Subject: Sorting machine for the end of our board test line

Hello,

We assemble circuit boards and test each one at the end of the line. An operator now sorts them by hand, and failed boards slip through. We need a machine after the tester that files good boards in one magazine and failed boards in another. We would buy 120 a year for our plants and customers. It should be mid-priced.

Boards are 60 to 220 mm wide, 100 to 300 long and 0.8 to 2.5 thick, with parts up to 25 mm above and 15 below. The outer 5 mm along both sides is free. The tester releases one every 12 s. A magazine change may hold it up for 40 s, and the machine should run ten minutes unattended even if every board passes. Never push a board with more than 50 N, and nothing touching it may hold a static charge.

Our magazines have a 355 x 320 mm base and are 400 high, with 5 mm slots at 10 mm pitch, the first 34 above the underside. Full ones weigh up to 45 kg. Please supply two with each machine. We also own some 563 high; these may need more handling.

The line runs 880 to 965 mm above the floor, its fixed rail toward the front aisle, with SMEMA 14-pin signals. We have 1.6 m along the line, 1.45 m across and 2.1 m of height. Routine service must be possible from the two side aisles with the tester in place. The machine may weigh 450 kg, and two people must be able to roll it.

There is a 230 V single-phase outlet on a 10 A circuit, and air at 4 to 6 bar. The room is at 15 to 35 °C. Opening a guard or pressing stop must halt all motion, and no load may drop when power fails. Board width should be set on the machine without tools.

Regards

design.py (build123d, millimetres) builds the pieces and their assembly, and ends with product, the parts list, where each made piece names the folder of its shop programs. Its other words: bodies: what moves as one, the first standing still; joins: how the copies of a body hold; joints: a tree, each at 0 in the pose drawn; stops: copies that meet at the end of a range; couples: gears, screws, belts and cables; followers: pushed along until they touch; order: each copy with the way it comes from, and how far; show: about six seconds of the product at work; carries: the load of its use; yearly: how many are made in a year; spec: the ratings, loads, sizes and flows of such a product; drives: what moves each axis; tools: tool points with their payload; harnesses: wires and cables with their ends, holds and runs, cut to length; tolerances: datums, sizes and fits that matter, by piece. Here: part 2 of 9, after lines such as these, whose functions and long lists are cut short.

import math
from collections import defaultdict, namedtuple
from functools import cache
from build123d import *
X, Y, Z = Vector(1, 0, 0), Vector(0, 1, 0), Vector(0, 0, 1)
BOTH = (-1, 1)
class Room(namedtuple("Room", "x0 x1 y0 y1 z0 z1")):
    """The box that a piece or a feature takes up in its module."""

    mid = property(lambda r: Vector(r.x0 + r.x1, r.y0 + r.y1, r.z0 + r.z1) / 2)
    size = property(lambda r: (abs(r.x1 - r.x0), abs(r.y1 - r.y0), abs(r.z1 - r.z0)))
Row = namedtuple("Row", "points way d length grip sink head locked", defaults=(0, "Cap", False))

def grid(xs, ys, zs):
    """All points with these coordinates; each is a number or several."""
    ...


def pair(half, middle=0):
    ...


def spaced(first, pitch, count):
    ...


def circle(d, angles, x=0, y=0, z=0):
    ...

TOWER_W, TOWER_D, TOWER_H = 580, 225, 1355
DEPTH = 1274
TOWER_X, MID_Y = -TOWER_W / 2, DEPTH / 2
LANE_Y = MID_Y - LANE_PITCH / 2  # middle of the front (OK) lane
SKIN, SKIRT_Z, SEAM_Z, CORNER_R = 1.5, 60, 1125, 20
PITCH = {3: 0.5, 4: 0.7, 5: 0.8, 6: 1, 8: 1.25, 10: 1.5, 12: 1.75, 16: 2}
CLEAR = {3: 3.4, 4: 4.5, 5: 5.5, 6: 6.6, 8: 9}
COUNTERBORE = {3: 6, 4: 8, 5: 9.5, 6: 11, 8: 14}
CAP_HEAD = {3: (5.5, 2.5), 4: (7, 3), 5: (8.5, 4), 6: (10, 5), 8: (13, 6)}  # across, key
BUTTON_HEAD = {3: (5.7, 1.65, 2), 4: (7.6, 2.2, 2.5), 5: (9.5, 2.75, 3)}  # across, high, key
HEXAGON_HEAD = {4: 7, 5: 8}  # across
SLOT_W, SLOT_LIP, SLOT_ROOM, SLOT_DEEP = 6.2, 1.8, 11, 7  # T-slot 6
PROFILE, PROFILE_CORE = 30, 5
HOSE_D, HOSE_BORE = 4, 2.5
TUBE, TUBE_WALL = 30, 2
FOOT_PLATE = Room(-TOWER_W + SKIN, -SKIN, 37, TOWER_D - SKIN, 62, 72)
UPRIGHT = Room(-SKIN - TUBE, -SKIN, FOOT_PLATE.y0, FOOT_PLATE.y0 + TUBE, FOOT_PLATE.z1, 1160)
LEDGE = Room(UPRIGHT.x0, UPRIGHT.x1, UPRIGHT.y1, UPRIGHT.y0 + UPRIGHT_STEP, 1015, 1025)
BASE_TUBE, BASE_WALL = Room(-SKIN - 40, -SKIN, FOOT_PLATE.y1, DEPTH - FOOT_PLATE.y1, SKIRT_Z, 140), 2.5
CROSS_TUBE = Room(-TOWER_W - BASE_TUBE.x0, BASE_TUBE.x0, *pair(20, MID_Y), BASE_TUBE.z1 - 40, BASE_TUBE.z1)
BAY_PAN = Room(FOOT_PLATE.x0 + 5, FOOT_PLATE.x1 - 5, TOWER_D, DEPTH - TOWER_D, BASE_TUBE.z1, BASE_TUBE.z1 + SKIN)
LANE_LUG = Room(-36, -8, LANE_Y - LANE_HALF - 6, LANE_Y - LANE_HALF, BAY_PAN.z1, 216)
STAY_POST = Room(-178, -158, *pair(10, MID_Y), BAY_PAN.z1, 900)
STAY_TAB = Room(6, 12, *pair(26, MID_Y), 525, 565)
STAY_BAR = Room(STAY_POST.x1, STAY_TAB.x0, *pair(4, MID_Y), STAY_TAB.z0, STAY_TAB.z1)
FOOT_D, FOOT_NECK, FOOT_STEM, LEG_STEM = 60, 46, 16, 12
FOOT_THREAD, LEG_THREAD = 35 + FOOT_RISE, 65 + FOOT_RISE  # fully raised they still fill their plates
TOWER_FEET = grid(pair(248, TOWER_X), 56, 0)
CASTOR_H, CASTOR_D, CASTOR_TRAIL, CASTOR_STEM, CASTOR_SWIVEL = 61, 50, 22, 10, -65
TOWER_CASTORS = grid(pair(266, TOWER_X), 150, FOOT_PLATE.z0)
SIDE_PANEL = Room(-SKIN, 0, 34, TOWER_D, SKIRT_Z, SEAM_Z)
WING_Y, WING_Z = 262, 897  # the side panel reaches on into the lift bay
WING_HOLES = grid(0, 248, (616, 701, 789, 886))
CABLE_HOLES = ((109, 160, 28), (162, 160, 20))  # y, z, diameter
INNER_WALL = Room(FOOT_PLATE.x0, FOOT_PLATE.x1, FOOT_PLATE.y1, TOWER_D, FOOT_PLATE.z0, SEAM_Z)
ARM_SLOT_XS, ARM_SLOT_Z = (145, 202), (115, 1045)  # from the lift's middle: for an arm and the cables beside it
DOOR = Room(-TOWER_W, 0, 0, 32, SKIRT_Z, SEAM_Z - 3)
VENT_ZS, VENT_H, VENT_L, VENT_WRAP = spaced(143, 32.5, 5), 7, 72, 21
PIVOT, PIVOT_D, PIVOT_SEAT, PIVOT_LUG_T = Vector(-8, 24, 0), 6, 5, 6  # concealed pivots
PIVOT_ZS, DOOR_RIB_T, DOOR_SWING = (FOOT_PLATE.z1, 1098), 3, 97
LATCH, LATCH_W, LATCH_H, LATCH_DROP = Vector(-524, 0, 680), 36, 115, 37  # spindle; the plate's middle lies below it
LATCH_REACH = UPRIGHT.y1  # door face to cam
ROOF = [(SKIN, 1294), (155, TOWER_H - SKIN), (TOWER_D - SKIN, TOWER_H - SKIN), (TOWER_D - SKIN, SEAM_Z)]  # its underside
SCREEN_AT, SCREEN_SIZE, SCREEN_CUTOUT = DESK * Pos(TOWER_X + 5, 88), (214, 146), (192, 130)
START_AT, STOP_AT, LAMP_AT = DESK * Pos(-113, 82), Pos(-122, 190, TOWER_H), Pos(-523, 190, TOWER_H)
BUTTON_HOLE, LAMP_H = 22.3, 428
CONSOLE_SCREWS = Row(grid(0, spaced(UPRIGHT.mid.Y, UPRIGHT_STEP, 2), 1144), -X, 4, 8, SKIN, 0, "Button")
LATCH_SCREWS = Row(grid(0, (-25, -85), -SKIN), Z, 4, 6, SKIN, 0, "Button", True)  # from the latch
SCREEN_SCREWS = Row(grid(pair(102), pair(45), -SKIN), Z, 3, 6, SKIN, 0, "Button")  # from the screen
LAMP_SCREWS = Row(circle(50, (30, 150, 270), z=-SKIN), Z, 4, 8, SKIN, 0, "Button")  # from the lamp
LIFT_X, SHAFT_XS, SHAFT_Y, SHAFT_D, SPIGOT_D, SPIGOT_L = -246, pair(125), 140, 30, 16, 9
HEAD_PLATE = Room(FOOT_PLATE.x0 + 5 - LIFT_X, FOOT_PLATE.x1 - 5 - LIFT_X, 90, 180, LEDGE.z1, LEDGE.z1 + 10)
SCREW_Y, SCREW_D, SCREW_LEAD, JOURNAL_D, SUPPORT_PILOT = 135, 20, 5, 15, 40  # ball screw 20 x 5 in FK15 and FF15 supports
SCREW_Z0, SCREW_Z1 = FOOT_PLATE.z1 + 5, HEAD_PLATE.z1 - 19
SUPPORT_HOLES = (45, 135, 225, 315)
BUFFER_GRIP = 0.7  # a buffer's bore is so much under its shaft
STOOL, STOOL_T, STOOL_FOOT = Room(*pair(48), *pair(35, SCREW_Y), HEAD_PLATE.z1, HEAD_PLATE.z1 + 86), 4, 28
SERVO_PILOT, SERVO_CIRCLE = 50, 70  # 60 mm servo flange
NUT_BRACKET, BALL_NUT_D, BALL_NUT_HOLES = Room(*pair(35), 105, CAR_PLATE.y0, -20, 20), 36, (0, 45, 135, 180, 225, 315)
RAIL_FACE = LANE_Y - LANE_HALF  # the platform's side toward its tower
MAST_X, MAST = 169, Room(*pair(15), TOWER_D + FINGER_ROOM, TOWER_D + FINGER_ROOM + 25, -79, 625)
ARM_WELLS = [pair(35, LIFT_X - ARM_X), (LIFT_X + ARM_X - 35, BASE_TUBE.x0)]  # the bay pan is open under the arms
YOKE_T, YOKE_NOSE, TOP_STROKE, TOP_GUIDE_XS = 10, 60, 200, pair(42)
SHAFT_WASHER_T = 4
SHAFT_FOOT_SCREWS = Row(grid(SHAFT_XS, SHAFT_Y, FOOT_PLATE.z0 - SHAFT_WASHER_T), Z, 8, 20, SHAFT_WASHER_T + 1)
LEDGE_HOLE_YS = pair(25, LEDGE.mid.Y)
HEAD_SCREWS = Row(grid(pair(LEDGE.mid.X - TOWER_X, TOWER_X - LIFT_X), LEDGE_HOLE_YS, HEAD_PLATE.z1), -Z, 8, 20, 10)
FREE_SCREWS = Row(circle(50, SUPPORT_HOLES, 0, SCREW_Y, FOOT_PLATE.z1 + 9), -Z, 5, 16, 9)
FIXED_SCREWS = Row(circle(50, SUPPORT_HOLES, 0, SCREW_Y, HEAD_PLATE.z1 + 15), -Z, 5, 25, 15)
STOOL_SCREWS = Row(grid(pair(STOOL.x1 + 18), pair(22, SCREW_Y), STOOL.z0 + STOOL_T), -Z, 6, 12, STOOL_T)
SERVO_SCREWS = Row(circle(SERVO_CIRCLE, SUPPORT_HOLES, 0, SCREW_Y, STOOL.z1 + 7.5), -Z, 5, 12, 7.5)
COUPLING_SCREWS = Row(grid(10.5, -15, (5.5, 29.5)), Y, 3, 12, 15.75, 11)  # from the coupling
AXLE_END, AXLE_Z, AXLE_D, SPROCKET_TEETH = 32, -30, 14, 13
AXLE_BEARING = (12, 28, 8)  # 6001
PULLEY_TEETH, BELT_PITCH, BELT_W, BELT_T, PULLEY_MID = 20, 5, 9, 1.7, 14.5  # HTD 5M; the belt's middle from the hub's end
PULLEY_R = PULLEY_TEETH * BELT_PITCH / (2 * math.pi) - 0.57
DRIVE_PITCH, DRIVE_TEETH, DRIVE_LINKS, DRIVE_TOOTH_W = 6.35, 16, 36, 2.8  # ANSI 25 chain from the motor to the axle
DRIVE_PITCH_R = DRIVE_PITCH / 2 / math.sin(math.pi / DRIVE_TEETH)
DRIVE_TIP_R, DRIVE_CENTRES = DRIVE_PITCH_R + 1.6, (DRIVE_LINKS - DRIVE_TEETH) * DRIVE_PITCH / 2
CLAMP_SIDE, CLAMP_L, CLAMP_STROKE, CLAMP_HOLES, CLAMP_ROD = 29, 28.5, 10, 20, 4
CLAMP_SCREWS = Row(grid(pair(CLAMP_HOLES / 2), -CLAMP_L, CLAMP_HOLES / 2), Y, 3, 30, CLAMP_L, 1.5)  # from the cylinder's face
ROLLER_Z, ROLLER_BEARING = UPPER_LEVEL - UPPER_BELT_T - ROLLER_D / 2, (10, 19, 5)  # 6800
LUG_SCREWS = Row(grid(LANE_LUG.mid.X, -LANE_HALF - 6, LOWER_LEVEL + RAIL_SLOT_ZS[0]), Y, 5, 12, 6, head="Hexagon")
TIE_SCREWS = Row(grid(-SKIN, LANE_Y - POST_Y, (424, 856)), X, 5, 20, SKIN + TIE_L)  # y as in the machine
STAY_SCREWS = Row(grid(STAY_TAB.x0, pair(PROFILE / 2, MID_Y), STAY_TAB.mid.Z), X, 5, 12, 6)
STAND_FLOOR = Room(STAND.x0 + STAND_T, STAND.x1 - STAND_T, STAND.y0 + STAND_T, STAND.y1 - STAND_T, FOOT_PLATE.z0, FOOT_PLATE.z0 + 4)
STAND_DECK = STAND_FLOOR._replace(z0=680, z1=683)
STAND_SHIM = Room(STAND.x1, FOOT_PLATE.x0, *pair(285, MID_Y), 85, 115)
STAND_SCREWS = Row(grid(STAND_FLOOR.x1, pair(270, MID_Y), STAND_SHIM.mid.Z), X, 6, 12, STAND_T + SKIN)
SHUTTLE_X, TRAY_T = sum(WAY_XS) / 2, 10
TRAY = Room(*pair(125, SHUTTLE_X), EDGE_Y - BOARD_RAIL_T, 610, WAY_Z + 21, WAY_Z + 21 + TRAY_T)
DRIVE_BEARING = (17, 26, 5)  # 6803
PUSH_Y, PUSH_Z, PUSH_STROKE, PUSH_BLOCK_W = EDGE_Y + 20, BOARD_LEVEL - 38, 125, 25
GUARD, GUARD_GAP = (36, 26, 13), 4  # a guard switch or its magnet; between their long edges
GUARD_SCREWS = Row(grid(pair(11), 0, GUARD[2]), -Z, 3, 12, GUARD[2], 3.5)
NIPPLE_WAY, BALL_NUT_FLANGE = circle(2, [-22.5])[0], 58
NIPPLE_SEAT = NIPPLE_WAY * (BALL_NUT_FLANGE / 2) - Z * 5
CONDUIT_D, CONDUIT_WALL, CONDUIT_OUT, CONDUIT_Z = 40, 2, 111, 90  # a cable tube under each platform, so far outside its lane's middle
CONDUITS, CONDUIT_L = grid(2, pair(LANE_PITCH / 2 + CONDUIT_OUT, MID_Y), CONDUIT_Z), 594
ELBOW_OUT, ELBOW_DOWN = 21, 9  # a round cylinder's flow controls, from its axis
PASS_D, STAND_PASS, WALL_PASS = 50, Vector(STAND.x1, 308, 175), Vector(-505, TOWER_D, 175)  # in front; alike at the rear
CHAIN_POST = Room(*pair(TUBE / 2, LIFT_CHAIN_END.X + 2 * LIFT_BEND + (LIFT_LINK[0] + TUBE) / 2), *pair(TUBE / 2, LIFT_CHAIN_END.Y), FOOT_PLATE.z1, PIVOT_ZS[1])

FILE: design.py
POST_CAP = Room(CHAIN_POST.x0 - 8, CHAIN_POST.x1, DOOR.y1 + GUARD_GAP, CHAIN_POST.y1, CHAIN_POST.z1, PIVOT_ZS[1] + 1 + DOOR_RIB_T)  # level with the door's upper rib
DOOR_GUARD_AT = Plane((POST_CAP.mid.X, POST_CAP.y0 + GUARD[1] / 2, POST_CAP.z1), x_dir=X, z_dir=Z).location  # side by side with its magnet
DOOR_GUARD_XS = LIFT_X + POST_CAP.mid.X, 2 * TOWER_X - (LIFT_X - POST_CAP.mid.X)  # each switch as its own door sees it: the rear door is turned about the tower's middle
DOOR_MAGNETS = grid(DOOR_GUARD_XS, DOOR.y1 - GUARD[1] / 2, DOOR_RIB_T)  # on the front door's rib, on the rear door's
SHUTTLE_LINK, SHUTTLE_BEND, SHUTTLE_STRAIGHTS = (16, 25), 42, 378  # it lies on its side on the deck
SHUTTLE_CHAIN_END, SHUTTLE_CHAIN_FOOT = Vector(-760, 400, STAND_DECK.z1 + SHUTTLE_LINK[1] / 2), 655
CHAIN_HANGER = Room(*pair(4, SHUTTLE_CHAIN_END.X + SHUTTLE_LINK[0] / 2 + 4), 368, 422, STAND_DECK.z1 + 2, TRAY.z0)
CHAIN_TAB = Room(*pair(2, SHUTTLE_CHAIN_END.X - 2 * SHUTTLE_BEND - SHUTTLE_LINK[0] / 2 - 2), 620, 680, STAND_DECK.z1, STAND_DECK.z1 + SHUTTLE_LINK[1])
SHUTTLE_CHAIN_AT = Plane((SHUTTLE_CHAIN_END.X - 2 * SHUTTLE_BEND, SHUTTLE_CHAIN_FOOT, SHUTTLE_CHAIN_END.Z), x_dir=Y, z_dir=X).location
SHUTTLE_CHAIN_HEAD = Plane(SHUTTLE_CHAIN_END, x_dir=Y, z_dir=-X).location
HANGER_SCREWS = Row(grid(CHAIN_HANGER.mid.X, pair(18, CHAIN_HANGER.mid.Y), TRAY.z1), -Z, 4, 12, TRAY_T, 5)
TRAY_PASSES = [Vector(-772, PUSH_Y + 19, TRAY.z0), Vector(-677, PUSH_Y + 16, TRAY.z0)]  # for the pusher's hoses and reed switches
MAST_TIE_Y = (MAST.y0 + RAIL_FACE) / 2
YOKE_TIES = [(Vector(-92, 282, MAST.z1 + YOKE_T), Vector(3, 2)), (Vector(-42, 358, MAST.z1 + YOKE_T), Vector(1, 4))]  # and the way of the hoses there
TIE_PLATE, TIE_PLATE_ZS = Room(-704, -700, 362, 382, STAND_FLOOR.z1, 130), (80, 115)  # on the stand's floor: it holds what comes in from a lane and a tower
FLOOR_TIES = {word: Vector(x, y, STAND_FLOOR.z1) for word, x, y in (("lane", -728, 520), ("landing", -705, 490), ("platform", -705, 545), ("pusher", -844, 380))}  # for hoses
DECK_TIES, FOOT_TIES = grid(-842, spaced(350, 85, 3), STAND_DECK.z0), grid(-345, 64, FOOT_PLATE.z1) + grid((-308, -226), 97, FOOT_PLATE.z1)
LINK_PITCH, LINK_WALL, TIE_BACK = 26, 1.5, 18  # the ties stand so far behind a chain's ends
JUNCTION = Room(*pair(56.5), *pair(9), *pair(15))  # each lane's and each platform's leads plug into such a box
JUNCTION_PORTS, JUNCTION_TRUNK = grid(spaced(-37.5, 15, 6), 0, JUNCTION.z0), Vector(JUNCTION.x0 - 4, 0, 7)  # M8 and M12 sockets
JUNCTION_SCREWS = Row(grid(pair(50.5), JUNCTION.y0, 0), Y, 4, 25, JUNCTION.size[1])
PLATFORM_JUNCTION = Pos(76.5, RAIL_FACE + JUNCTION.y0, -25)
LANE_JUNCTIONS = {side: Plane((BASE_TUBE.x1 + JUNCTION.y1, MID_Y + side * 113, 85), x_dir=Y * -side, z_dir=-Z).location for side in BOTH}
LANE_JUNCTION_SCREWS = JUNCTION_SCREWS._replace(points=[at.position + Vector(-p.Y, p.X) for at in LANE_JUNCTIONS.values() for p in JUNCTION_SCREWS.points], way=-X)

# ======================================================================== Features

LOW = (Align.CENTER, Align.CENTER, Align.MIN)
ADD, CUT, KEEP = Mode.ADD, Mode.SUBTRACT, Mode.INTERSECT
HERE, ZERO = Location(), [Vector()]


def about(origin):
    """Features given in the module's sizes come to lie about the piece's own origin."""
    return Locations(-Vector(origin))


def aim(point, way, across=None):
    """A place at point with its z along way."""
    return Plane(point, x_dir=across or (Y if abs(way.X) > 0.9 else X), z_dir=way).location


def half_turn(point, axis=Z):
    return Pos(point) * Rot(*(axis * 180)) * Pos(-Vector(point))


def sided(side, *points):
    """Points given for the front half of the machine, or with side 1 their like at the rear."""
    return [[x, MID_Y + side * (MID_Y - y), z] for x, y, z in points]


def block(*rooms, mode=ADD):
    for room in map(Room._make, rooms):
        with Locations(room.mid):
            Box(*room.size, mode=mode)


def boss(points, way, d, length, mode=ADD):
    with Locations(*[aim(p, way) for p in points]):
        Cylinder(d / 2, length, align=LOW, mode=mode)


def bore(points, way, d, depth):
    boss(points, way, d, depth, CUT)


def drill(*rows):
    """Clearance holes and counterbores for these screws."""
    for row in rows:
        bore(row.points, row.way, CLEAR[row.d], row.grip)
        if row.sink:
            bore(row.points, row.way, COUNTERBORE[row.d], row.sink)


def tap(*rows, depth=None):
    """Tapped holes for these screws, three pitches past their tips."""
    for row in rows:
        bore([p + row.way * row.grip for p in row.points], row.way, row.d, depth or row.sink + row.length - row.grip + 3 * PITCH[row.d])


def tie_holes(points, way, depth, across):
    """Two holes at each point: a cable tie goes round the bridge between them."""
    bore([Vector(p) + across * s for p in points for s in pair(5)], way, 5, depth)


def outline(corners):
    """A closed wire through corners (u, v) or (u, v, radius)."""
    points, turns, edges = [Vector(*c[:2]) for c in corners], [], []
    for k, (corner, p) in enumerate(zip(corners, points)):
        radius = corner[2] if len(corner) > 2 else 0
        back, on = (points[k - 1] - p).normalized(), (points[(k + 1) % len(points)] - p).normalized()
        half = math.radians(back.get_angle(on)) / 2
        crown = p + (back + on).normalized() * (radius / math.sin(half) - radius) if radius else None
        turns.append((p + back * (radius / math.tan(half)), crown, p + on * (radius / math.tan(half))))
    for (start, crown, end), following in zip(turns, turns[1:] + turns[:1]):
        if crown is not None:
            edges.append(Edge.make_three_point_arc(start, crown, end))
        if (following[0] - end).length > 1e-6:
            edges.append(Edge.make_line(end, following[0]))
    return Wire(edges)


def rect(u0, u1, v0, v1, radius=0):
    return [(u0, v0, radius), (u1, v0, radius), (u1, v1, radius), (u0, v1, radius)]


def oval(u0, u1, v, radius):
    """Round two centres that lie side by side."""
    return rect(u0 - radius, u1 + radius, v - radius, v + radius, radius)


def hexagon(across):
    return [(p.X, p.Y) for p in circle(across / math.cos(math.pi / 6), range(0, 360, 60))]


def prism(axis, start, end, corners, *holes, mode=ADD):
    """A sketch extruded along "x" (drawn in y, z), "y" (in x, z) or "z" (in x, y)."""
    plane, way = {"x": (Plane.YZ, X), "y": (Plane.XZ, Y), "z": (Plane.XY, Z)}[axis]
    sketch = Pos(way * min(start, end)) * plane.location * Face(outline(corners), [outline(h) for h in holes])
    add(extrude(sketch, abs(end - start), dir=way, mode=Mode.PRIVATE), mode=mode)


def turned(corners, mode=ADD):
    """A sketch of (radius, z) revolved about z."""
    add(revolve(Plane.XZ.location * Face(outline(corners)), Axis.Z, mode=Mode.PRIVATE), mode=mode)


def stepped(start, *steps, hole=0, edge=0.3):
    """A turned shaft or sleeve from z = start in steps of (diameter, length), its ends chamfered."""
    corners, z = [], start
    for d, length in steps:
        corners += [(d / 2, z), (d / 2, z + length)]
        z += length
    (r0, _), (r1, _) = corners[0], corners[-1]
    turned([(hole / 2, start), (r0 - edge, start), (r0, start + edge), *corners[1:-1], (r1, z - edge), (r1 - edge, z), (hole / 2, z)])


def folded(line, t, radius=None):
    """The section of a bent sheet: line is one of its faces, and the metal lies to the left of it."""
    radius, points = radius or t, [Vector(*p) for p in line]
    ways = [(b - a).normalized() for a, b in zip(points, points[1:])]
    near, far = [], []
    for p, a, b in zip(points, ways[:1] + ways, ways + ways[-1:]):
        turn, q = a.cross(b).Z, p + Z.cross(a + b) * (t / (1 + a.dot(b)))
        radii = (0, 0) if abs(turn) < 1e-9 else (radius + t, radius) if turn > 0 else (radius, radius + t)
        near.append((p.X, p.Y, radii[0]))
        far.append((q.X, q.Y, radii[1]))
    return near + far[::-1]


def box_tube(axis, room, wall):
    spans = {"x": room[0:2], "y": room[2:4], "z": room[4:6]}
    ends, ((u0, u1), (v0, v1)) = spans.pop(axis), spans.values()
    prism(axis, *ends, rect(u0, u1, v0, v1, 1.5 * wall), rect(u0 + wall, u1 - wall, v0 + wall, v1 - wall, wall / 2))


def flare(x, y, along, into, size):
    """The wedge that a lead-in takes off a guide's corner at x, y."""
    return [(x, y), (x + along * size[0], y), (x, y + into * size[1])]


def t_slot(mouth, inward):
    """The corners of a T-slot, for an outline that runs anticlockwise."""
    side = [(SLOT_W / 2, 0), (SLOT_W / 2, SLOT_LIP), (SLOT_ROOM / 2, SLOT_LIP), (SLOT_ROOM / 2, SLOT_DEEP)]
    (u, v), (du, dv) = mouth, inward
    return [(u + du * deep + dv * across, v + dv * deep - du * across) for across, deep in [(-a, d) for a, d in side] + side[::-1]]


def slotted_profile(z0, z1, cells=1):
    """Aluminium profile 30 x 30, or 60 x 30, about the z axis."""
    h, w = PROFILE / 2, cells * PROFILE / 2
    xs = spaced(h - w, PROFILE, cells)
    corners = [(-w, -h, 2), *[c for x in xs for c in t_slot((x, -h), (0, 1))], (w, -h, 2), *t_slot((w, 0), (-1, 0))]
    corners += [(w, h, 2), *[c for x in xs[::-1] for c in t_slot((x, h), (0, -1))], (-w, h, 2), *t_slot((-w, 0), (1, 0))]
    void = [(-7.5, -13), (7.5, -13), (7.5, -6), (9, -4), (9, 4), (7.5, 6), (7.5, 13), (-7.5, 13), (-7.5, 6), (-9, 4), (-9, -4), (-7.5, -6)]
    prism("z", z0, z1, corners, *[void] * (cells - 1))
    bore(grid(xs, 0, z0), Z, PROFILE_CORE, z1 - z0)


# ======================================================================== List of pieces

PIECES, ORIGINS = {}, defaultdict(Vector)
STEEL, SHEET, ALU, EXTRUDED, TURNING = "mild steel S235", "steel DC01", "aluminium 6061-T6", "aluminium 6063-T6", "free-cutting steel 11SMnPb30"
WHITE, SILVER, ZINC, BLACK = "#eeeeea paint", "aluminium", "zinc steel", "black plastic"


def listed(name, entry):
    """Enters a piece in the list. Its function's origin says where the piece's own origin lies in its module."""

    def enter(function):
        PIECES[name] = entry
        if function.__defaults__:
            ORIGINS[name] = Vector(function.__defaults__[0])
        return cache(function)

    return enter


def made(name, material, finish, **words):
    return listed(name, {"folder": name.lower().replace(" ", "_"), "material": material, "finish": finish, **words})


def bought(name, sold_as, material, finish, grams, *threads, **words):
    return listed(name, {"bought": sold_as, "material": material, "finish": finish, "grams": grams, **({"threads": sum(threads, [])} if threads else {}), **words})


def threads(points, way, d, length, male=False, pitch=None):
    return [{"male": male, "d": d, "pitch": pitch or PITCH[d], "from": list(p), "to": list(p + way * length)} for p in points]


# ======================================================================== Standard parts


@cache
def make_cap_screw(d, length):
    with BuildPart() as part:
        stepped(-length, (d, length), (CAP_HEAD[d][0], d))
        prism("z", d / 2, d, hexagon(CAP_HEAD[d][1]), mode=CUT)
    return part.part


@cache
def make_button_screw(d, length):
    across, high, key = BUTTON_HEAD[d]
    with BuildPart() as part:
        turned([(0, -length), (d / 2, -length), (d / 2, 0), (across / 2, 0), (across / 2, 0.2 * high), (0.38 * across, 0.68 * high), (0.62 * key, high), (0, high)])
        prism("z", 0.35 * high, high, hexagon(key), mode=CUT)
    return part.part


@cache
def make_hexagon_screw(d, length):
    with BuildPart() as part:
        boss(ZERO, -Z, d, length)
        prism("z", 0, 0.7 * d, hexagon(HEXAGON_HEAD[d]))
    return part.part


@cache
def make_set_screw(d, length):
    with BuildPart() as part:
        stepped(-length, (d, length))
        prism("z", -d / 2, 0, hexagon(d / 2), mode=CUT)
    return part.part


@bought("Slot nut", "T-slot nut for profile, slot 6, M5, sliding", "mild steel", ZINC, 3, threads(ZERO, Z, 5, 4))
def make_slot_nut():
    with BuildPart() as part:
        Box(11, SLOT_ROOM - 0.6, 4, align=LOW)
        bore(ZERO, Z, 5, 4)
    return part.part


TWIN_NUT_HOLES = grid(pair(7), 0, 0)


@bought("Twin slot nut", "T-slot strip for profile, slot 6, 2 x M5 at 14", "mild steel", ZINC, 7, threads(TWIN_NUT_HOLES, Z, 5, 4))
def make_twin_slot_nut():
    with BuildPart() as part:
        Box(25, SLOT_ROOM - 0.6, 4, align=LOW)
        bore(TWIN_NUT_HOLES, Z, 5, 4)
    return part.part


def hex_nut(d, across, high):
    with BuildPart() as part:
        prism("z", 0, high, hexagon(across))
        bore(ZERO, Z, d, high)
    return part.part


@bought("Weld nut", "hexagon weld nut DIN 929 M16, unplated", "mild steel", WHITE, 30, threads(ZERO, Z, FOOT_STEM, 13))
def make_weld_nut():
    return hex_nut(FOOT_STEM, 24, 13)


def ring(inside, outside, length, start=0):
    with BuildPart() as part:
        stepped(start, (outside, length), hole=inside)
    return part.part


@listed("Foot nut", {"bought": "ISO4035 M16"})
def make_foot_nut():
    return hex_nut(16, 24, 8)


@listed("Leg nut", {"bought": "ISO4035 M12"})
def make_leg_nut():
    return hex_nut(LEG_STEM, 18, 6)


@listed("Rod nut", {"bought": "ISO4035 M6"})
def make_rod_nut():
    return hex_nut(6, 10, 3)


@listed("Idler nut", {"bought": "ISO4032 M8"})
def make_idler_nut():
    return hex_nut(8, 13, 6.8)


@bought("Large washer", "heavy hardened washer DIN 6340 M8", "steel C45", "blackened steel", 11)
def make_large_washer():
    return ring(8.4, 23, SHAFT_WASHER_T)


@listed("Axle bearing outer", {"bought": "BEARING 6001"})
def make_axle_bearing_outer():
    return ring(17.6, *AXLE_BEARING[1:])


@listed("Axle bearing inner", {"bought": "BEARING 6001"})
def make_axle_bearing_inner():
    return ring(AXLE_BEARING[0], 17.1, AXLE_BEARING[2])


@listed("Roller bearing outer", {"bought": "BEARING 6800"})
def make_roller_bearing_outer():
    return ring(13.2, *ROLLER_BEARING[1:])


@listed("Roller bearing inner", {"bought": "BEARING 6800"})
def make_roller_bearing_inner():
    return ring(ROLLER_BEARING[0], 12.9, ROLLER_BEARING[2])


@listed("Drive bearing outer", {"bought": "BEARING 6803"})
def make_drive_bearing_outer():
    return ring(20.2, *DRIVE_BEARING[1:])


@listed("Drive bearing inner", {"bought": "BEARING 6803"})
def make_drive_bearing_inner():
    return ring(DRIVE_BEARING[0], 19.9, DRIVE_BEARING[2])


def levelling_foot(stem, across, thread):
    with BuildPart() as part:
        turned([(0, 0), (FOOT_D / 2, 0, 3), (FOOT_D / 2, 21, 6), (12, 27), (9, 32), (stem / 2, 32), (stem / 2, FOOT_NECK + thread), (0, FOOT_NECK + thread)])
        prism("z", 32, FOOT_NECK, hexagon(across))
    return part.part


@bought("Levelling foot", "steel levelling foot M16 x 120, base 60, 800 kg", "mild steel", "#4a4630 paint", 575, threads([Z * FOOT_NECK], Z, FOOT_STEM, FOOT_THREAD, True))
def make_levelling_foot():
    return levelling_foot(FOOT_STEM, 22, FOOT_THREAD)


@bought("Leg foot", "steel levelling foot M12 x 150, base 60, 500 kg", "mild steel", "#4a4630 paint", 512, threads([Z * FOOT_NECK], Z, LEG_STEM, LEG_THREAD, True))
def make_leg_foot():
    return levelling_foot(LEG_STEM, 19, LEG_THREAD)


CASTOR = "swivel castor 50 x 20, nylon wheel, stem M10 x 12, 80 kg"
CASTOR_AXLE = Vector(CASTOR_TRAIL, 0, CASTOR_D / 2 - CASTOR_H)


@bought("Castor fork", CASTOR, "mild steel", "blackened steel", 130, threads(ZERO, Z, CASTOR_STEM, 12, True))
def make_castor_fork():
    with BuildPart() as part:
        prism("y", -14, 14, [(-14, -8), (22, -8), (CASTOR_TRAIL + 11, CASTOR_AXLE.Z - 8, 6), (CASTOR_TRAIL - 10, CASTOR_AXLE.Z - 8, 6)])
        block((-20, 40, -11.5, 11.5, -60, -10), mode=CUT)
        stepped(-9, (36, 9), (CASTOR_STEM, 12))
        boss([CASTOR_AXLE - Y * 17], Y, 8, 34)
    return part.part


@bought("Castor wheel", CASTOR, "PA6", "#d8d8c4 plastic", 40)
def make_castor_wheel():
    with BuildPart() as part, Locations(aim(CASTOR_AXLE, Y)):
        turned([(4.05, -11.4), (9, -11.4), (9, -10), (CASTOR_D / 2, -10, 4), (CASTOR_D / 2, 10, 4), (9, 10), (9, 11.4), (4.05, 11.4)])
    return part.part


PULLEY_GRUB = grid(12, 0, 4)


def timing_pulley(hole, hub=True):
    with BuildPart() as part:
        boss(grid(0, 0, 9), Z, 2 * PULLEY_R, 11)
        bore(circle(2 * PULLEY_R - 1, spaced(0, 360 / PULLEY_TEETH, PULLEY_TEETH), z=9), Z, 3.2, 11)
        boss(grid(0, 0, (8, 20)), Z, 36, 1)
        if hub:
            boss(ZERO, Z, 24, 8)
            bore(PULLEY_GRUB, -X, 4, 12)
        bore(ZERO, Z, hole, 21)
    return part.part


def drive_sprocket(hole):
    with BuildPart() as part:
        stepped(0, (24, PULLEY_MID - DRIVE_TOOTH_W / 2), (2 * DRIVE_TIP_R, DRIVE_TOOTH_W), hole=hole)
        with PolarLocations(DRIVE_PITCH_R, DRIVE_TEETH):
            prism("z", *pair(DRIVE_TOOTH_W, PULLEY_MID), [(-1.7, -1.2, 1), (2, -2.8), (2, 2.8), (-1.7, 1.2, 1)], mode=CUT)
        bore(PULLEY_GRUB, -X, 4, 12)
    return part.part


@bought("Axle sprocket", "sprocket for ANSI 25 chain, pitch 6.35, 16 hardened teeth, bore 14", "steel C45", "blackened steel", 40, threads(PULLEY_GRUB, -X, 4, 5))
def make_axle_sprocket():
    return drive_sprocket(AXLE_D)


@bought("Motor sprocket", "sprocket for ANSI 25 chain, pitch 6.35, 16 hardened teeth, bore 8", "steel C45", "blackened steel", 53, threads(PULLEY_GRUB, -X, 4, 8))
def make_motor_sprocket():
    return drive_sprocket(8)


@bought("Shaft pulley", "timing pulley HTD 5M, 20 teeth, 9 mm belt, bore 8", "aluminium", SILVER, 34, threads(PULLEY_GRUB, -X, 4, 8))
def make_shaft_pulley():
    return timing_pulley(8)


def timing_belt(centres):
    """Its back alone, without the teeth"""
    with BuildPart() as part:
        prism("z", *pair(BELT_W / 2, PULLEY_MID), oval(0, centres, 0, PULLEY_R + BELT_T), oval(0, centres, 0, PULLEY_R))
    return part.part


CLAMP_CYLINDER = "compact air cylinder 16 x 10, flow controls for 4 mm hose, 121 N at 6 bar"
FLOW_CONTROL_L = 14
CLAMP_PORTS = [Vector(-4, -18, -CLAMP_SIDE / 2 - FLOW_CONTROL_L), Vector(4, -6, -CLAMP_SIDE / 2 - FLOW_CONTROL_L)]  # to clamp, to open


@bought("Clamp cylinder", CLAMP_CYLINDER, "aluminium", SILVER, 72)
def make_clamp_cylinder():
    with BuildPart() as part:
        prism("y", -CLAMP_L, 0, rect(*pair(CLAMP_SIDE / 2), *pair(CLAMP_SIDE / 2), 3))
        block(*[(*pair(2, x), -CLAMP_L, 0, -2, 2) for x in pair(CLAMP_SIDE / 2)], mode=CUT)  # sensor grooves
        drill(CLAMP_SCREWS, CLAMP_SCREWS._replace(points=[p - Z * CLAMP_HOLES for p in CLAMP_SCREWS.points]))
        bore(ZERO, -Y, 8.1, CLAMP_L - 4)
        with Locations(*CLAMP_PORTS):
            stepped(0, (8, 4), (10, 8), (8, FLOW_CONTROL_L - 12), edge=0.2)
            boss(grid(0, 0, 8), X, 6, 10)  # needle
            bore(ZERO, Z, HOSE_BORE, 10)
    return part.part


@bought("Clamp rod", CLAMP_CYLINDER, "stainless steel", "stainless steel", 11, threads(grid(0, CLAMP_ROD, 0), -Y, 4, 8))
def make_clamp_rod():
    with BuildPart() as part:
        boss(grid(0, CLAMP_ROD, 0), -Y, 8, CLAMP_L)
        bore(grid(0, CLAMP_ROD, 0), -Y, 4, 8)
    return part.part


def cylinder_ports(stroke):
    return grid(ELBOW_OUT, -ELBOW_DOWN, (-stroke - 54, -8))


def round_cylinder(stroke):
    """ISO 6432, bore 16: the nose's shoulder on z = 0, the rod toward +z."""
    with BuildPart() as part:
        stepped(-stroke - 62, (20, 16), (17.5, stroke + 30), (20, 16), (16, 12))
        bore(grid(0, 0, 12), -Z, 6.1, stroke + 42)
        for port in cylinder_ports(stroke):
            boss(grid(8, 0, port.Z), X, 9, ELBOW_OUT - 3.5)
            boss([port], Y, 8, ELBOW_DOWN)
            bore([port], Y, HOSE_BORE, ELBOW_DOWN)
    return part.part


def piston_rod(stroke, out):
    with BuildPart() as part:
        stepped(-stroke - 30, (6, stroke + 30 + out))
    return part.part


def bush_block(shaft, width, length, high, axis, holes, d):
    """A housed ball bush: its seat on z = 0, the shaft along y."""
    with BuildPart() as part:
        w, wing = width / 2, 0.8 * high
        prism("y", *pair(length / 2), [(-w, 0), (w, 0), (w, wing), (0.6 * w, wing), (0.4 * w, high), (-0.4 * w, high), (-0.6 * w, wing), (-w, wing)])
        bore(grid(0, -length / 2, axis), Y, shaft + 0.04, length)
        bore(grid(pair(holes / 2), pair(holes / 2), 0), Z, d, 2 * d + 2)
    return part.part


def motor_shaft(d, out, flat=0.5):
    with BuildPart() as part:
        stepped(-12, (d, 12 + out))
        if flat:
            block((d / 2 - flat, d, -d, d, 3, out), mode=CUT)
    return part.part


# ======================================================================== Frame


def foot_threads(feet, plate):
    return threads([p + Z * plate.z0 - plate.mid for p in feet], Z, FOOT_STEM, plate.z1 - plate.z0)


@made("Foot plate", STEEL, WHITE, threads=foot_threads(TOWER_FEET, FOOT_PLATE))
def make_foot_plate(origin=FOOT_PLATE.mid):
    with BuildPart() as part, about(origin):
        block(FOOT_PLATE)
        bore(TOWER_FEET, Z, FOOT_STEM, FOOT_PLATE.z1)
        bore(TOWER_CASTORS, Z, CASTOR_STEM, 10)
        tie_holes(FOOT_TIES, -Z, 10, Y)
        with Locations((LIFT_X, 0)):
            bore(grid(SHAFT_XS, SHAFT_Y, FOOT_PLATE.z0), Z, SPIGOT_D, 10)
            bore(grid(0, SCREW_Y, FOOT_PLATE.z0), Z, SUPPORT_PILOT, 10)
            tap(FREE_SCREWS, depth=10)
    return part.part


@made("Upright", STEEL, WHITE)
def make_upright(origin=UPRIGHT.mid):
    with BuildPart() as part, about(origin):
        box_tube("z", UPRIGHT, TUBE_WALL)
        tap(CONSOLE_SCREWS)
    return part.part


@made("Head ledge", STEEL, WHITE)
def make_head_ledge(origin=LEDGE.mid):
    with BuildPart() as part, about(origin):
        block(LEDGE)
        bore(grid(LEDGE.mid.X, LEDGE_HOLE_YS, LEDGE.z0), Z, HEAD_SCREWS.d, 10)
    return part.part


@made("Base tube", STEEL, WHITE)
def make_base_tube(origin=BASE_TUBE.mid):
    with BuildPart() as part, about(origin):
        box_tube("y", BASE_TUBE, BASE_WALL)
        bore(CONDUITS, -X, CONDUIT_D + 0.1, CONDUIT_L)
        tap(LANE_JUNCTION_SCREWS)
        with Locations((BASE_TUBE.x0 - FOOT_PLATE.x0, 0)):
            tap(STAND_SCREWS)
    return part.part


@made("Cable tube", STEEL, WHITE)
def make_cable_tube():
    with BuildPart() as part:
        stepped(0, (CONDUIT_D, CONDUIT_L), hole=CONDUIT_D - 2 * CONDUIT_WALL)
    return part.part


@made("Cross tube", STEEL, WHITE)
def make_cross_tube(origin=CROSS_TUBE.mid):
    with BuildPart() as part, about(origin):
        box_tube("x", CROSS_TUBE, TUBE_WALL)
        bore(grid(TOWER_X, MID_Y, CROSS_TUBE.z0), Z, 5, TUBE_WALL)  # vent
    return part.part


@made("Stand shim", SHEET, WHITE)
def make_stand_shim(origin=STAND_SHIM.mid):
    with BuildPart() as part, about(origin):
        block(STAND_SHIM)
        drill(STAND_SCREWS)
    return part.part


@made("Bay pan", SHEET, WHITE)
def make_bay_pan(origin=BAY_PAN.mid):
    with BuildPart() as part, about(origin):
        block(BAY_PAN)
        for well in ARM_WELLS:
            for ends in ((0, CROSS_TUBE.y0), (CROSS_TUBE.y1, DEPTH)):
                prism("z", BAY_PAN.z0, BAY_PAN.z1, rect(*well, *ends, 3), mode=CUT)
    return part.part


@made("Lane lug", STEEL, WHITE)
def make_lane_lug(origin=LANE_LUG.mid):
    with BuildPart() as part, about(origin):
        block(LANE_LUG)
        with Locations((0, LANE_Y)):
            drill(LUG_SCREWS)
    return part.part


@made("Stay post", STEEL, WHITE)
def make_stay_post(origin=STAY_POST.mid):
    with BuildPart() as part, about(origin):
        box_tube("z", STAY_POST, TUBE_WALL)
    return part.part


@made("Stay bar", STEEL, WHITE)
def make_stay_bar(origin=STAY_BAR.mid):
    with BuildPart() as part, about(origin):
        block(STAY_BAR)
    return part.part


@made("Stay tab", STEEL, WHITE)
def make_stay_tab(origin=STAY_TAB.mid):
    with BuildPart() as part, about(origin):
        block(STAY_TAB)
        drill(STAY_SCREWS)
    return part.part


# ======================================================================== Tower skin and controls


@made("Side panel", SHEET, WHITE)
def make_side_panel(origin=SIDE_PANEL.mid):
    p = SIDE_PANEL
    with BuildPart() as part, about(origin):
        prism("x", p.x0, p.x1, [(p.y0, p.z0), (WING_Y, p.z0), (WING_Y, WING_Z, 2), (p.y1, WING_Z, 1), (p.y1, p.z1), (p.y0, p.z1)])
        bore(WING_HOLES, -X, 6.6, SKIN)
        drill(TIE_SCREWS)
        for y, z, d in CABLE_HOLES:
            bore(grid(0, y, z), -X, d, SKIN)
    return part.part


def blind_grommet(hole):
    with BuildPart() as part:
        stepped(-SKIN - 1.5, (hole + 1.2, 1.5), (hole, SKIN), (hole + 3, 1))
    return part.part


@bought("Large grommet", "blind rubber grommet for a 28 mm hole", "rubber", "black rubber", 4)
def make_large_grommet():
    return blind_grommet(CABLE_HOLES[0][2])


@bought("Small grommet", "blind rubber grommet for a 20 mm hole", "rubber", "black rubber", 2)
def make_small_grommet():
    return blind_grommet(CABLE_HOLES[1][2])


@made("Inner wall", SHEET, WHITE)
def make_inner_wall(origin=INNER_WALL.mid):
    with BuildPart() as part, about(origin):
        block(INNER_WALL)
        with Locations((0, 0), (FOOT_PLATE.x0 - BASE_TUBE.x0, 0)):
            block(BASE_TUBE, mode=CUT)
        for side in BOTH:
            prism("y", INNER_WALL.y0, INNER_WALL.y1, rect(*[LIFT_X + side * x for x in ARM_SLOT_XS], *ARM_SLOT_Z, 5), mode=CUT)
        bore([WALL_PASS], -Y, PASS_D, SKIN)
    return part.part


def wrap(depth):
    """The plan of a sheet that runs round the tower's two front corners."""
    return folded([(-TOWER_W, depth), (-TOWER_W, 0), (0, 0), (0, depth)], SKIN, CORNER_R - SKIN)


@made("Door", SHEET, WHITE)
def make_door(origin=DOOR.mid):
    with BuildPart() as part, about(origin):
        prism("z", DOOR.z0, DOOR.z1, wrap(DOOR.y1))
        with Locations(*grid((DOOR.x0, DOOR.x1), 0, VENT_ZS)):
            prism("y", 0, VENT_WRAP, oval(*pair(VENT_L - VENT_H / 2), 0, VENT_H / 2), mode=CUT)
        with Locations(aim(LATCH, -Y)):
            bore(ZERO, -Z, 20.5, SKIN)
            drill(LATCH_SCREWS)
    return part.part


@made("Door rib", STEEL, WHITE)
def make_door_rib(origin=(TOWER_X, DOOR.mid.Y, 0)):
    x0, x1, r = DOOR.x0 + SKIN, DOOR.x1 - SKIN, CORNER_R - SKIN
    with BuildPart() as part, about(origin):
        stop = [(x0 + 28, DOOR.y1), (x0 + 28, UPRIGHT.y0), (x0 + 8, UPRIGHT.y0), (x0 + 8, DOOR.y1)]  # shuts on the upright
        prism("z", 0, DOOR_RIB_T, [(x0, SKIN, r), (x1, SKIN, r), (x1, DOOR.y1), *stop, (x0, DOOR.y1)])
        bore([PIVOT], Z, PIVOT_D + 0.2, DOOR_RIB_T)
        with Locations(*DOOR_MAGNETS):
            tap(GUARD_SCREWS)
    return part.part


@made("Pivot lug", STEEL, WHITE)
def make_pivot_lug(origin=PIVOT):
    x, (y0, y1) = PIVOT.X + 5.5, pair(5.5, PIVOT.Y)
    with BuildPart() as part, about(origin):
        prism("z", -PIVOT_LUG_T, 0, [(-34, y0, 5), (x, y0, 5.5), (x, y1, 5.5), (-21, y1, 1), (-21, UPRIGHT.y0), (-34, UPRIGHT.y0)])
        bore([PIVOT], -Z, PIVOT_SEAT, PIVOT_LUG_T)
    return part.part


@made("Pivot pin", "stainless steel 303", "stainless steel")
def make_pivot_pin():
    with BuildPart() as part:
        stepped(-PIVOT_LUG_T, (PIVOT_SEAT + 0.03, PIVOT_LUG_T), (10, 1), (PIVOT_D, 9))
    return part.part


DOOR_LATCH = "flush lever latch 36 x 115, quarter turn, with cam"


@bought("Latch housing", DOOR_LATCH, "zinc", "black paint", 150, threads([p + Z * SKIN for p in LATCH_SCREWS.points], Z, 4, 5))
def make_latch_housing():
    with BuildPart() as part:
        prism("z", 0, 6, rect(*pair(LATCH_W / 2), *pair(LATCH_H / 2, -LATCH_DROP), 4))
        boss(ZERO, -Z, 20, 24)
        bore(grid(0, 0, 6), -Z, 10.1, 30)
        tap(LATCH_SCREWS, depth=5)
    return part.part


@bought("Latch lever", DOOR_LATCH, "zinc", "black paint", 90, threads(grid(0, 0, -LATCH_REACH), Z, 5, 10))
def make_latch_lever():
    with BuildPart() as part:
        prism("z", 6, 10, rect(-12, 12, -86, 13, 4))
        boss(grid(0, 0, 6), -Z, 10, LATCH_REACH + 6)
        bore(grid(0, 0, -LATCH_REACH), Z, 5, 10)
    return part.part


@bought("Latch cam", DOOR_LATCH, "mild steel", ZINC, 18)
def make_latch_cam():
    with BuildPart() as part:
        prism("z", -LATCH_REACH - 3, -LATCH_REACH, rect(-36, 9, -9, 9, 6))
        bore(grid(0, 0, -LATCH_REACH), -Z, CLEAR[5], 3)
    return part.part

CONSOLE_ORIGIN = Vector(TOWER_X, TOWER_D / 2, SEAM_Z)


@made("Console skirt", SHEET, WHITE)
def make_console_skirt(origin=CONSOLE_ORIGIN):
    with BuildPart() as part, about(origin):
        prism("z", SEAM_Z, TOWER_H, wrap(ROOF[-1][0]))
        prism("x", -TOWER_W, 0, [(0, SEAM_Z), (0, ROOF[0][1]), ROOF[0], (*ROOF[1], SKIN), (*ROOF[2], SKIN), ROOF[3]], mode=KEEP)
        bore(CONSOLE_SCREWS.points, -X, CLEAR[CONSOLE_SCREWS.d], TOWER_W)
    return part.part


def console_roof(origin, controls):
    with BuildPart() as part, about(origin):
        prism("x", -TOWER_W, 0, folded(ROOF, SKIN))
        fillet(part.edges().filter_by(lambda e: abs(e.length - SKIN) < 0.01).sort_by(Axis.Y)[:2], CORNER_R)
        if controls:
            with Locations(SCREEN_AT):
                Box(*SCREEN_CUTOUT, 4 * SKIN, mode=CUT)
                drill(SCREEN_SCREWS)
            with Locations(START_AT, STOP_AT):
                bore(ZERO, -Z, BUTTON_HOLE, SKIN)
            with Locations(LAMP_AT):
                bore(ZERO, -Z, 14, SKIN)
                drill(LAMP_SCREWS)
    return part.part


@made("Console roof", SHEET, WHITE)
def make_console_roof(origin=CONSOLE_ORIGIN):
    return console_roof(origin, True)


@made("Rear roof", SHEET, WHITE)
def make_rear_roof(origin=CONSOLE_ORIGIN):
    return console_roof(origin, False)


TOUCH_PANEL = "touch panel 7 inch, cut-out 192 x 130, 24 V 6 W"
GLASS = (*pair(77), *pair(43, 4), 4.5, 5.5)


@bought("Touch panel", TOUCH_PANEL, "PC-ABS V0", "#3c3c42 plastic", 620, threads([p + Z * SKIN for p in SCREEN_SCREWS.points], Z, 3, 5))
def make_touch_panel():
    with BuildPart() as part:
        prism("z", 0, 5.5, rect(*pair(SCREEN_SIZE[0] / 2), *pair(SCREEN_SIZE[1] / 2), 4))
        block((*pair(SCREEN_CUTOUT[0] / 2 - 0.5), *pair(SCREEN_CUTOUT[1] / 2 - 0.5), -32, 0))
        block(GLASS, mode=CUT)
        tap(SCREEN_SCREWS, depth=5)
    return part.part


@bought("Touch screen", TOUCH_PANEL, "glass", "black glass", 50)
def make_touch_screen():
    with BuildPart() as part:
        block(GLASS)
    return part.part


STOP_BUTTON, START_BUTTON = "emergency stop, conical 40 head for a 22 hole, latching, two NC contacts", "push button 22 mm, raised, green, 1 NO"
BUTTON_THREAD = (grid(0, 0, -SKIN), -Z, 22, 10)


def button_body(seat, collar):
    with BuildPart() as part:
        stepped(-SKIN - 10, (22, SKIN + 10 + seat), (29, collar))
        bore(grid(0, 0, -5), Z, 16.2, 30)
    return part.part


def contact_block():
    with BuildPart() as part:
        boss(grid(0, 0, -SKIN), -Z, 29, 11)
        block((-15, 15, -18, 18, -45, -SKIN - 11))
        bore(grid(0, 0, -SKIN), -Z, 22, 11)
    return part.part


@bought("Stop button body", STOP_BUTTON, "PA6", BLACK, 14, threads(*BUTTON_THREAD, True, 1.5))
def make_stop_button_body():
    return button_body(0, 8)


@bought("Stop button head", STOP_BUTTON, "PA6", "#d0282a plastic", 14)
def make_stop_button_head():
    with BuildPart() as part:
        turned([(0, -1), (8, -1), (8, 12), (15, 12), (17, 23), (20, 24), (20, 31, 2), (0, 32)])
    return part.part


@bought("Stop button contacts", STOP_BUTTON, "PA6", "grey plastic", 32, threads(*BUTTON_THREAD, False, 1.5))
def make_stop_button_contacts():
    return contact_block()


@bought("Start button body", START_BUTTON, "zinc", "chrome", 22, threads(*BUTTON_THREAD, True, 1.5))
def make_start_button_body():
    return button_body(1, 11)


@bought("Start button head", START_BUTTON, "PC", "#2f9a78 plastic", 5)
def make_start_button_head():
    with BuildPart() as part:
        turned([(0, -2), (8, -2), (8, 15), (12, 15), (12, 23, 2), (0, 24)])
    return part.part


@bought("Start button contacts", START_BUTTON, "PA6", "grey plastic", 24, threads(*BUTTON_THREAD, False, 1.5))
def make_start_button_contacts():
    return contact_block()


@bought("Legend ring", "legend ring 56 for a 22 mm button", "PVC", "#d8c020 plastic", 3)
def make_legend_ring():
    return ring(BUTTON_HOLE, 56, 1)


LAMP = "three-colour signal lamp with buzzer on a folding pole, 24 V 4 W"


@bought("Lamp pole", LAMP, "aluminium", "chrome", 330, threads([p + Z * SKIN for p in LAMP_SCREWS.points], Z, 4, 8))
def make_lamp_pole():
    with BuildPart() as part:
        foot = [(5, 4), (0, 4), (0, 0), (33, 0), (33, 11, 3), (18, 13), (13, 34), (18, 36), (18, 76, 4), (8, 78)]
        cup = [(8, LAMP_H - 142), (14, LAMP_H - 140), (25, LAMP_H - 110, 60), (27, LAMP_H - 82), (5, LAMP_H - 82)]
        turned(foot + cup)
        boss(grid(15, 0, 56) + grid(-20, 0, 56), X, 20, 5)  # knuckle
        tap(LAMP_SCREWS, depth=8)
    return part.part


@bought("Lamp lens", LAMP, "PC", "#e2e0ea plastic", 90)
def make_lamp_lens():
    with BuildPart() as part:
        turned([(0, LAMP_H - 82), (27, LAMP_H - 82), (27, LAMP_H, 12), (6, LAMP_H), (6, LAMP_H + 5, 2), (0, LAMP_H + 5)])
    return part.part


# ======================================================================== Lift


@made("Lift shaft", "hardened shaft steel", "chrome")
def make_lift_shaft():
    length = HEAD_PLATE.z0 - FOOT_PLATE.z1
    with BuildPart() as part:
        stepped(-SPIGOT_L, (SPIGOT_D - 0.03, SPIGOT_L), (SHAFT_D, length), (SPIGOT_D - 0.03, SPIGOT_L), edge=0.5)
        bore(grid(0, 0, (-SPIGOT_L, length + SPIGOT_L - 22)), Z, SHAFT_FOOT_SCREWS.d, 22)
    return part.part


@bought("Lower buffer", "polyurethane buffer sleeve 30 x 45 x 74", "rubber PU", "#c8a030 rubber", 78)
def make_lower_buffer():
    return ring(SHAFT_D - BUFFER_GRIP, 45, 74)


@bought("Upper buffer", "polyurethane buffer ring 30 x 45 x 15", "rubber PU", "#c8a030 rubber", 16)
def make_upper_buffer():
    return ring(SHAFT_D - BUFFER_GRIP, 45, 15, -15)


@made("Head plate", STEEL, ZINC)
def make_head_plate(origin=HEAD_PLATE.mid):
    with BuildPart() as part, about(origin):
        block(HEAD_PLATE)
        bore(grid(SHAFT_XS, SHAFT_Y, HEAD_PLATE.z0), Z, SPIGOT_D, 10)
        bore(grid(0, SCREW_Y, HEAD_PLATE.z0), Z, SUPPORT_PILOT, 10)
        drill(HEAD_SCREWS)
        tap(FIXED_SCREWS, STOOL_SCREWS, depth=10)
    return part.part


BALL_SCREW = "ball screw and nut 20 x 5, thread 939 long, 15.2 kN"


@bought("Ball screw", BALL_SCREW, "bearing steel", "bright steel", 2200, threads(grid(0, 0, SCREW_Z1 - SCREW_Z0 + 34), Z, JOURNAL_D, 12, True, 1))
def make_ball_screw():
    with BuildPart() as part:
        stepped(-13, (JOURNAL_D, 13), (SCREW_D, SCREW_Z1 - SCREW_Z0), (JOURNAL_D, 46), (12, 16))
    return part.part


@bought("Ball nut", BALL_SCREW, "bearing steel", "grey steel", 338, threads([NIPPLE_SEAT], -NIPPLE_WAY, 6, 7.5))
def make_ball_nut():
    with BuildPart() as part:
        stepped(-10, (BALL_NUT_FLANGE, 10), (BALL_NUT_D - 0.02, 41), hole=SCREW_D + 0.1)
        Box(BALL_NUT_FLANGE, 44, 100, mode=KEEP)
        bore(circle(47, BALL_NUT_HOLES), -Z, 6.6, 10)
        bore([NIPPLE_SEAT], -NIPPLE_WAY, 6, 7.5)
        bore([NIPPLE_SEAT], -NIPPLE_WAY, 2, BALL_NUT_FLANGE / 2)
    return part.part


GREASE_NIPPLE_D = 6  # thread, major diameter
GREASE_NIPPLE_DEEP = 5.5  # length of the thread
GREASE_NIPPLE_AF = 7  # hexagon, across flats
GREASE_NIPPLE_BODY = 3  # height of the hexagon
GREASE_NIPPLE_ANGLE = 0  # the head's lean from the thread's axis
GREASE_NIPPLE_Z = 3  # height at which the head's axis leaves the thread's
GREASE_NIPPLE_OUT = 0  # along the head's axis to its foot
GREASE_NIPPLE_HEAD = 6.5  # diameter of the head's bead, which the coupler grips


@bought("Grease nipple", "grease nipple M6, DIN 71412 A, straight", ZINC, ZINC, 3.1, threads([-Z * GREASE_NIPPLE_DEEP], Z, GREASE_NIPPLE_D, GREASE_NIPPLE_DEEP, True))
def make_grease_nipple():
    lean = math.radians(GREASE_NIPPLE_ANGLE)
    along = (math.sin(lean), 0, math.cos(lean))
    with BuildPart() as nipple:
        Cylinder(GREASE_NIPPLE_D / 2, GREASE_NIPPLE_DEEP, align=(Align.CENTER, Align.CENTER, Align.MAX))
        chamfer(nipple.edges().group_by(Axis.Z)[0], 0.6)
        with BuildSketch():
            RegularPolygon(GREASE_NIPPLE_AF / 2, 6, major_radius=False, rotation=30)  # a flat faces +x
        extrude(amount=GREASE_NIPPLE_BODY)
        with BuildSketch(Plane(origin=(0, 0, GREASE_NIPPLE_Z), x_dir=(along[2], 0, -along[0]), z_dir=(0, -1, 0))):  # half the head
            f = GREASE_NIPPLE_OUT
            Polygon((0, 0), (3, 0), (3, f), (2.45, f + 1.4), (2.45, f + 2.8), (GREASE_NIPPLE_HEAD / 2, f + 3.8), (GREASE_NIPPLE_HEAD / 2, f + 4.9), (1.6, f + 7.5), (0, f + 7.5), align=None)
        revolve(axis=Axis((0, 0, GREASE_NIPPLE_Z), along))
        with Locations(Plane(origin=(0, 0, GREASE_NIPPLE_Z), x_dir=(along[2], 0, -along[0]), z_dir=along).offset(GREASE_NIPPLE_OUT + 7.5)):
            Cylinder(1, 1, mode=Mode.SUBTRACT)
            with Locations((0, 0, -0.9)):
                Sphere(0.9)  # the ball that closes it
        with Locations((0, 0, -GREASE_NIPPLE_DEEP)):
            Cylinder(1.25, GREASE_NIPPLE_DEEP + GREASE_NIPPLE_Z, align=(Align.CENTER, Align.CENTER, Align.MIN), mode=Mode.SUBTRACT)
    return nipple.part


def support_flange(z, thickness):
    prism("z", z, z + thickness, rect(-26, 26, -26, 26))
    boss(grid(0, 0, z), Z, 63, thickness, KEEP)
    bore(circle(50, SUPPORT_HOLES, z=z), Z, 5.5, thickness)


FIXED_SUPPORT, FREE_SUPPORT = "fixed screw support FK15, flange 63, pilot 40", "free screw support FF15, flange 63, pilot 40"


@bought("Fixed support", FIXED_SUPPORT, "steel C45", "blackened steel", 228)
def make_fixed_support():
    """z = 0 at the screw's shoulder, the driven end toward -z."""
    with BuildPart() as part:
        support_flange(-34, 15)
        boss(grid(0, 0, -19), Z, SUPPORT_PILOT, 17)
        bore(ZERO, -Z, 24.1, 34)
    return part.part


@bought("Fixed support bearing", FIXED_SUPPORT, "bearing steel", "ground steel", 37)
def make_fixed_support_bearing():
    with BuildPart() as part:
        boss(ZERO, -Z, 24, 36)
        bore(ZERO, -Z, JOURNAL_D, 36)
    return part.part


@bought("Screw lock nut", "precision lock nut M15 x 1", "steel C45", "blackened steel", 18, threads(ZERO, Z, JOURNAL_D, 8, False, 1))
def make_screw_lock_nut():
    return hex_nut(JOURNAL_D, 22, 8)


@bought("Free support", FREE_SUPPORT, "steel C45", "blackened steel", 119)
def make_free_support():
    with BuildPart() as part:
        support_flange(-0.5, 9)
        boss(grid(0, 0, -8.5), Z, SUPPORT_PILOT, 8)
        Cylinder(16.03, 17, mode=CUT)
    return part.part


@bought("Free support bearing", FREE_SUPPORT, "bearing steel", "ground steel", 31)
def make_free_support_bearing():
    with BuildPart() as part:
        stepped(-4.5, (32, 9), hole=JOURNAL_D, edge=0.4)
        with Locations(*grid(0, 0, pair(4.5))):
            Torus(11.75, 1.36, mode=CUT)  # shields
    return part.part


@bought("Lift coupling", "clamping jaw coupling 14, 30 x 35, bores 12 and 14, 12.5 N m", "aluminium", SILVER, 50, threads([p + Y * COUPLING_SCREWS.grip for p in COUPLING_SCREWS.points], Y, 3, 8))
def make_lift_coupling():
    with BuildPart() as part:
        stepped(0, (30, 11), (28, 13), (30, 11), hole=10)
        bore(ZERO, Z, 12, 11)
        bore(grid(0, 0, 35), -Z, 14, 11)
        block((0, 15, *pair(0.75), 0, 35), mode=CUT)
        drill(COUPLING_SCREWS)
        tap(COUPLING_SCREWS, depth=15)
    return part.part


@made("Motor stool", STEEL, ZINC)
def make_motor_stool(origin=STOOL.mid):
    x, toe, top = STOOL.x1 - STOOL_T, STOOL.x1 + STOOL_FOOT, STOOL.z1 - STOOL_T
    with BuildPart() as part, about(origin):
        prism("y", STOOL.y0, STOOL.y1, folded([(-toe, STOOL.z0), (-x, STOOL.z0), (-x, top), (x, top), (x, STOOL.z0), (toe, STOOL.z0)], STOOL_T))
        bore(grid(0, SCREW_Y, top), Z, SERVO_PILOT, STOOL_T)
        drill(STOOL_SCREWS)
        tap(SERVO_SCREWS)
    return part.part


SERVO = "AC servo motor 60 flange, 0.4 kW, 3000 rpm, encoder, brake 1.3 N m"


@bought("Lift motor", SERVO, "aluminium and steel", "black paint", 1510)
def make_lift_motor():
    with BuildPart() as part:
        prism("z", -110, 0, rect(-30, 30, -30, 30, 4))
        prism("z", -136, -110, rect(-28, 28, -28, 28, 16))
        bore(circle(SERVO_CIRCLE + 6, SUPPORT_HOLES, z=-7.5), -Z, 17, 130)
        bore(circle(SERVO_CIRCLE, SUPPORT_HOLES), -Z, 5.5, 7.5)
        boss(ZERO, Z, SERVO_PILOT - 0.02, 3)
        block((-10, 10, 30, 42, -100, -76), (-9, 9, 28, 40, -132, -114))  # power and encoder sockets
        bore(grid(0, 0, -12), Z, 14.1, 15)
    return part.part


@bought("Lift motor shaft", SERVO, "steel C45", "steel", 50)
def make_lift_motor_shaft():
    return motor_shaft(14, 30, 0)
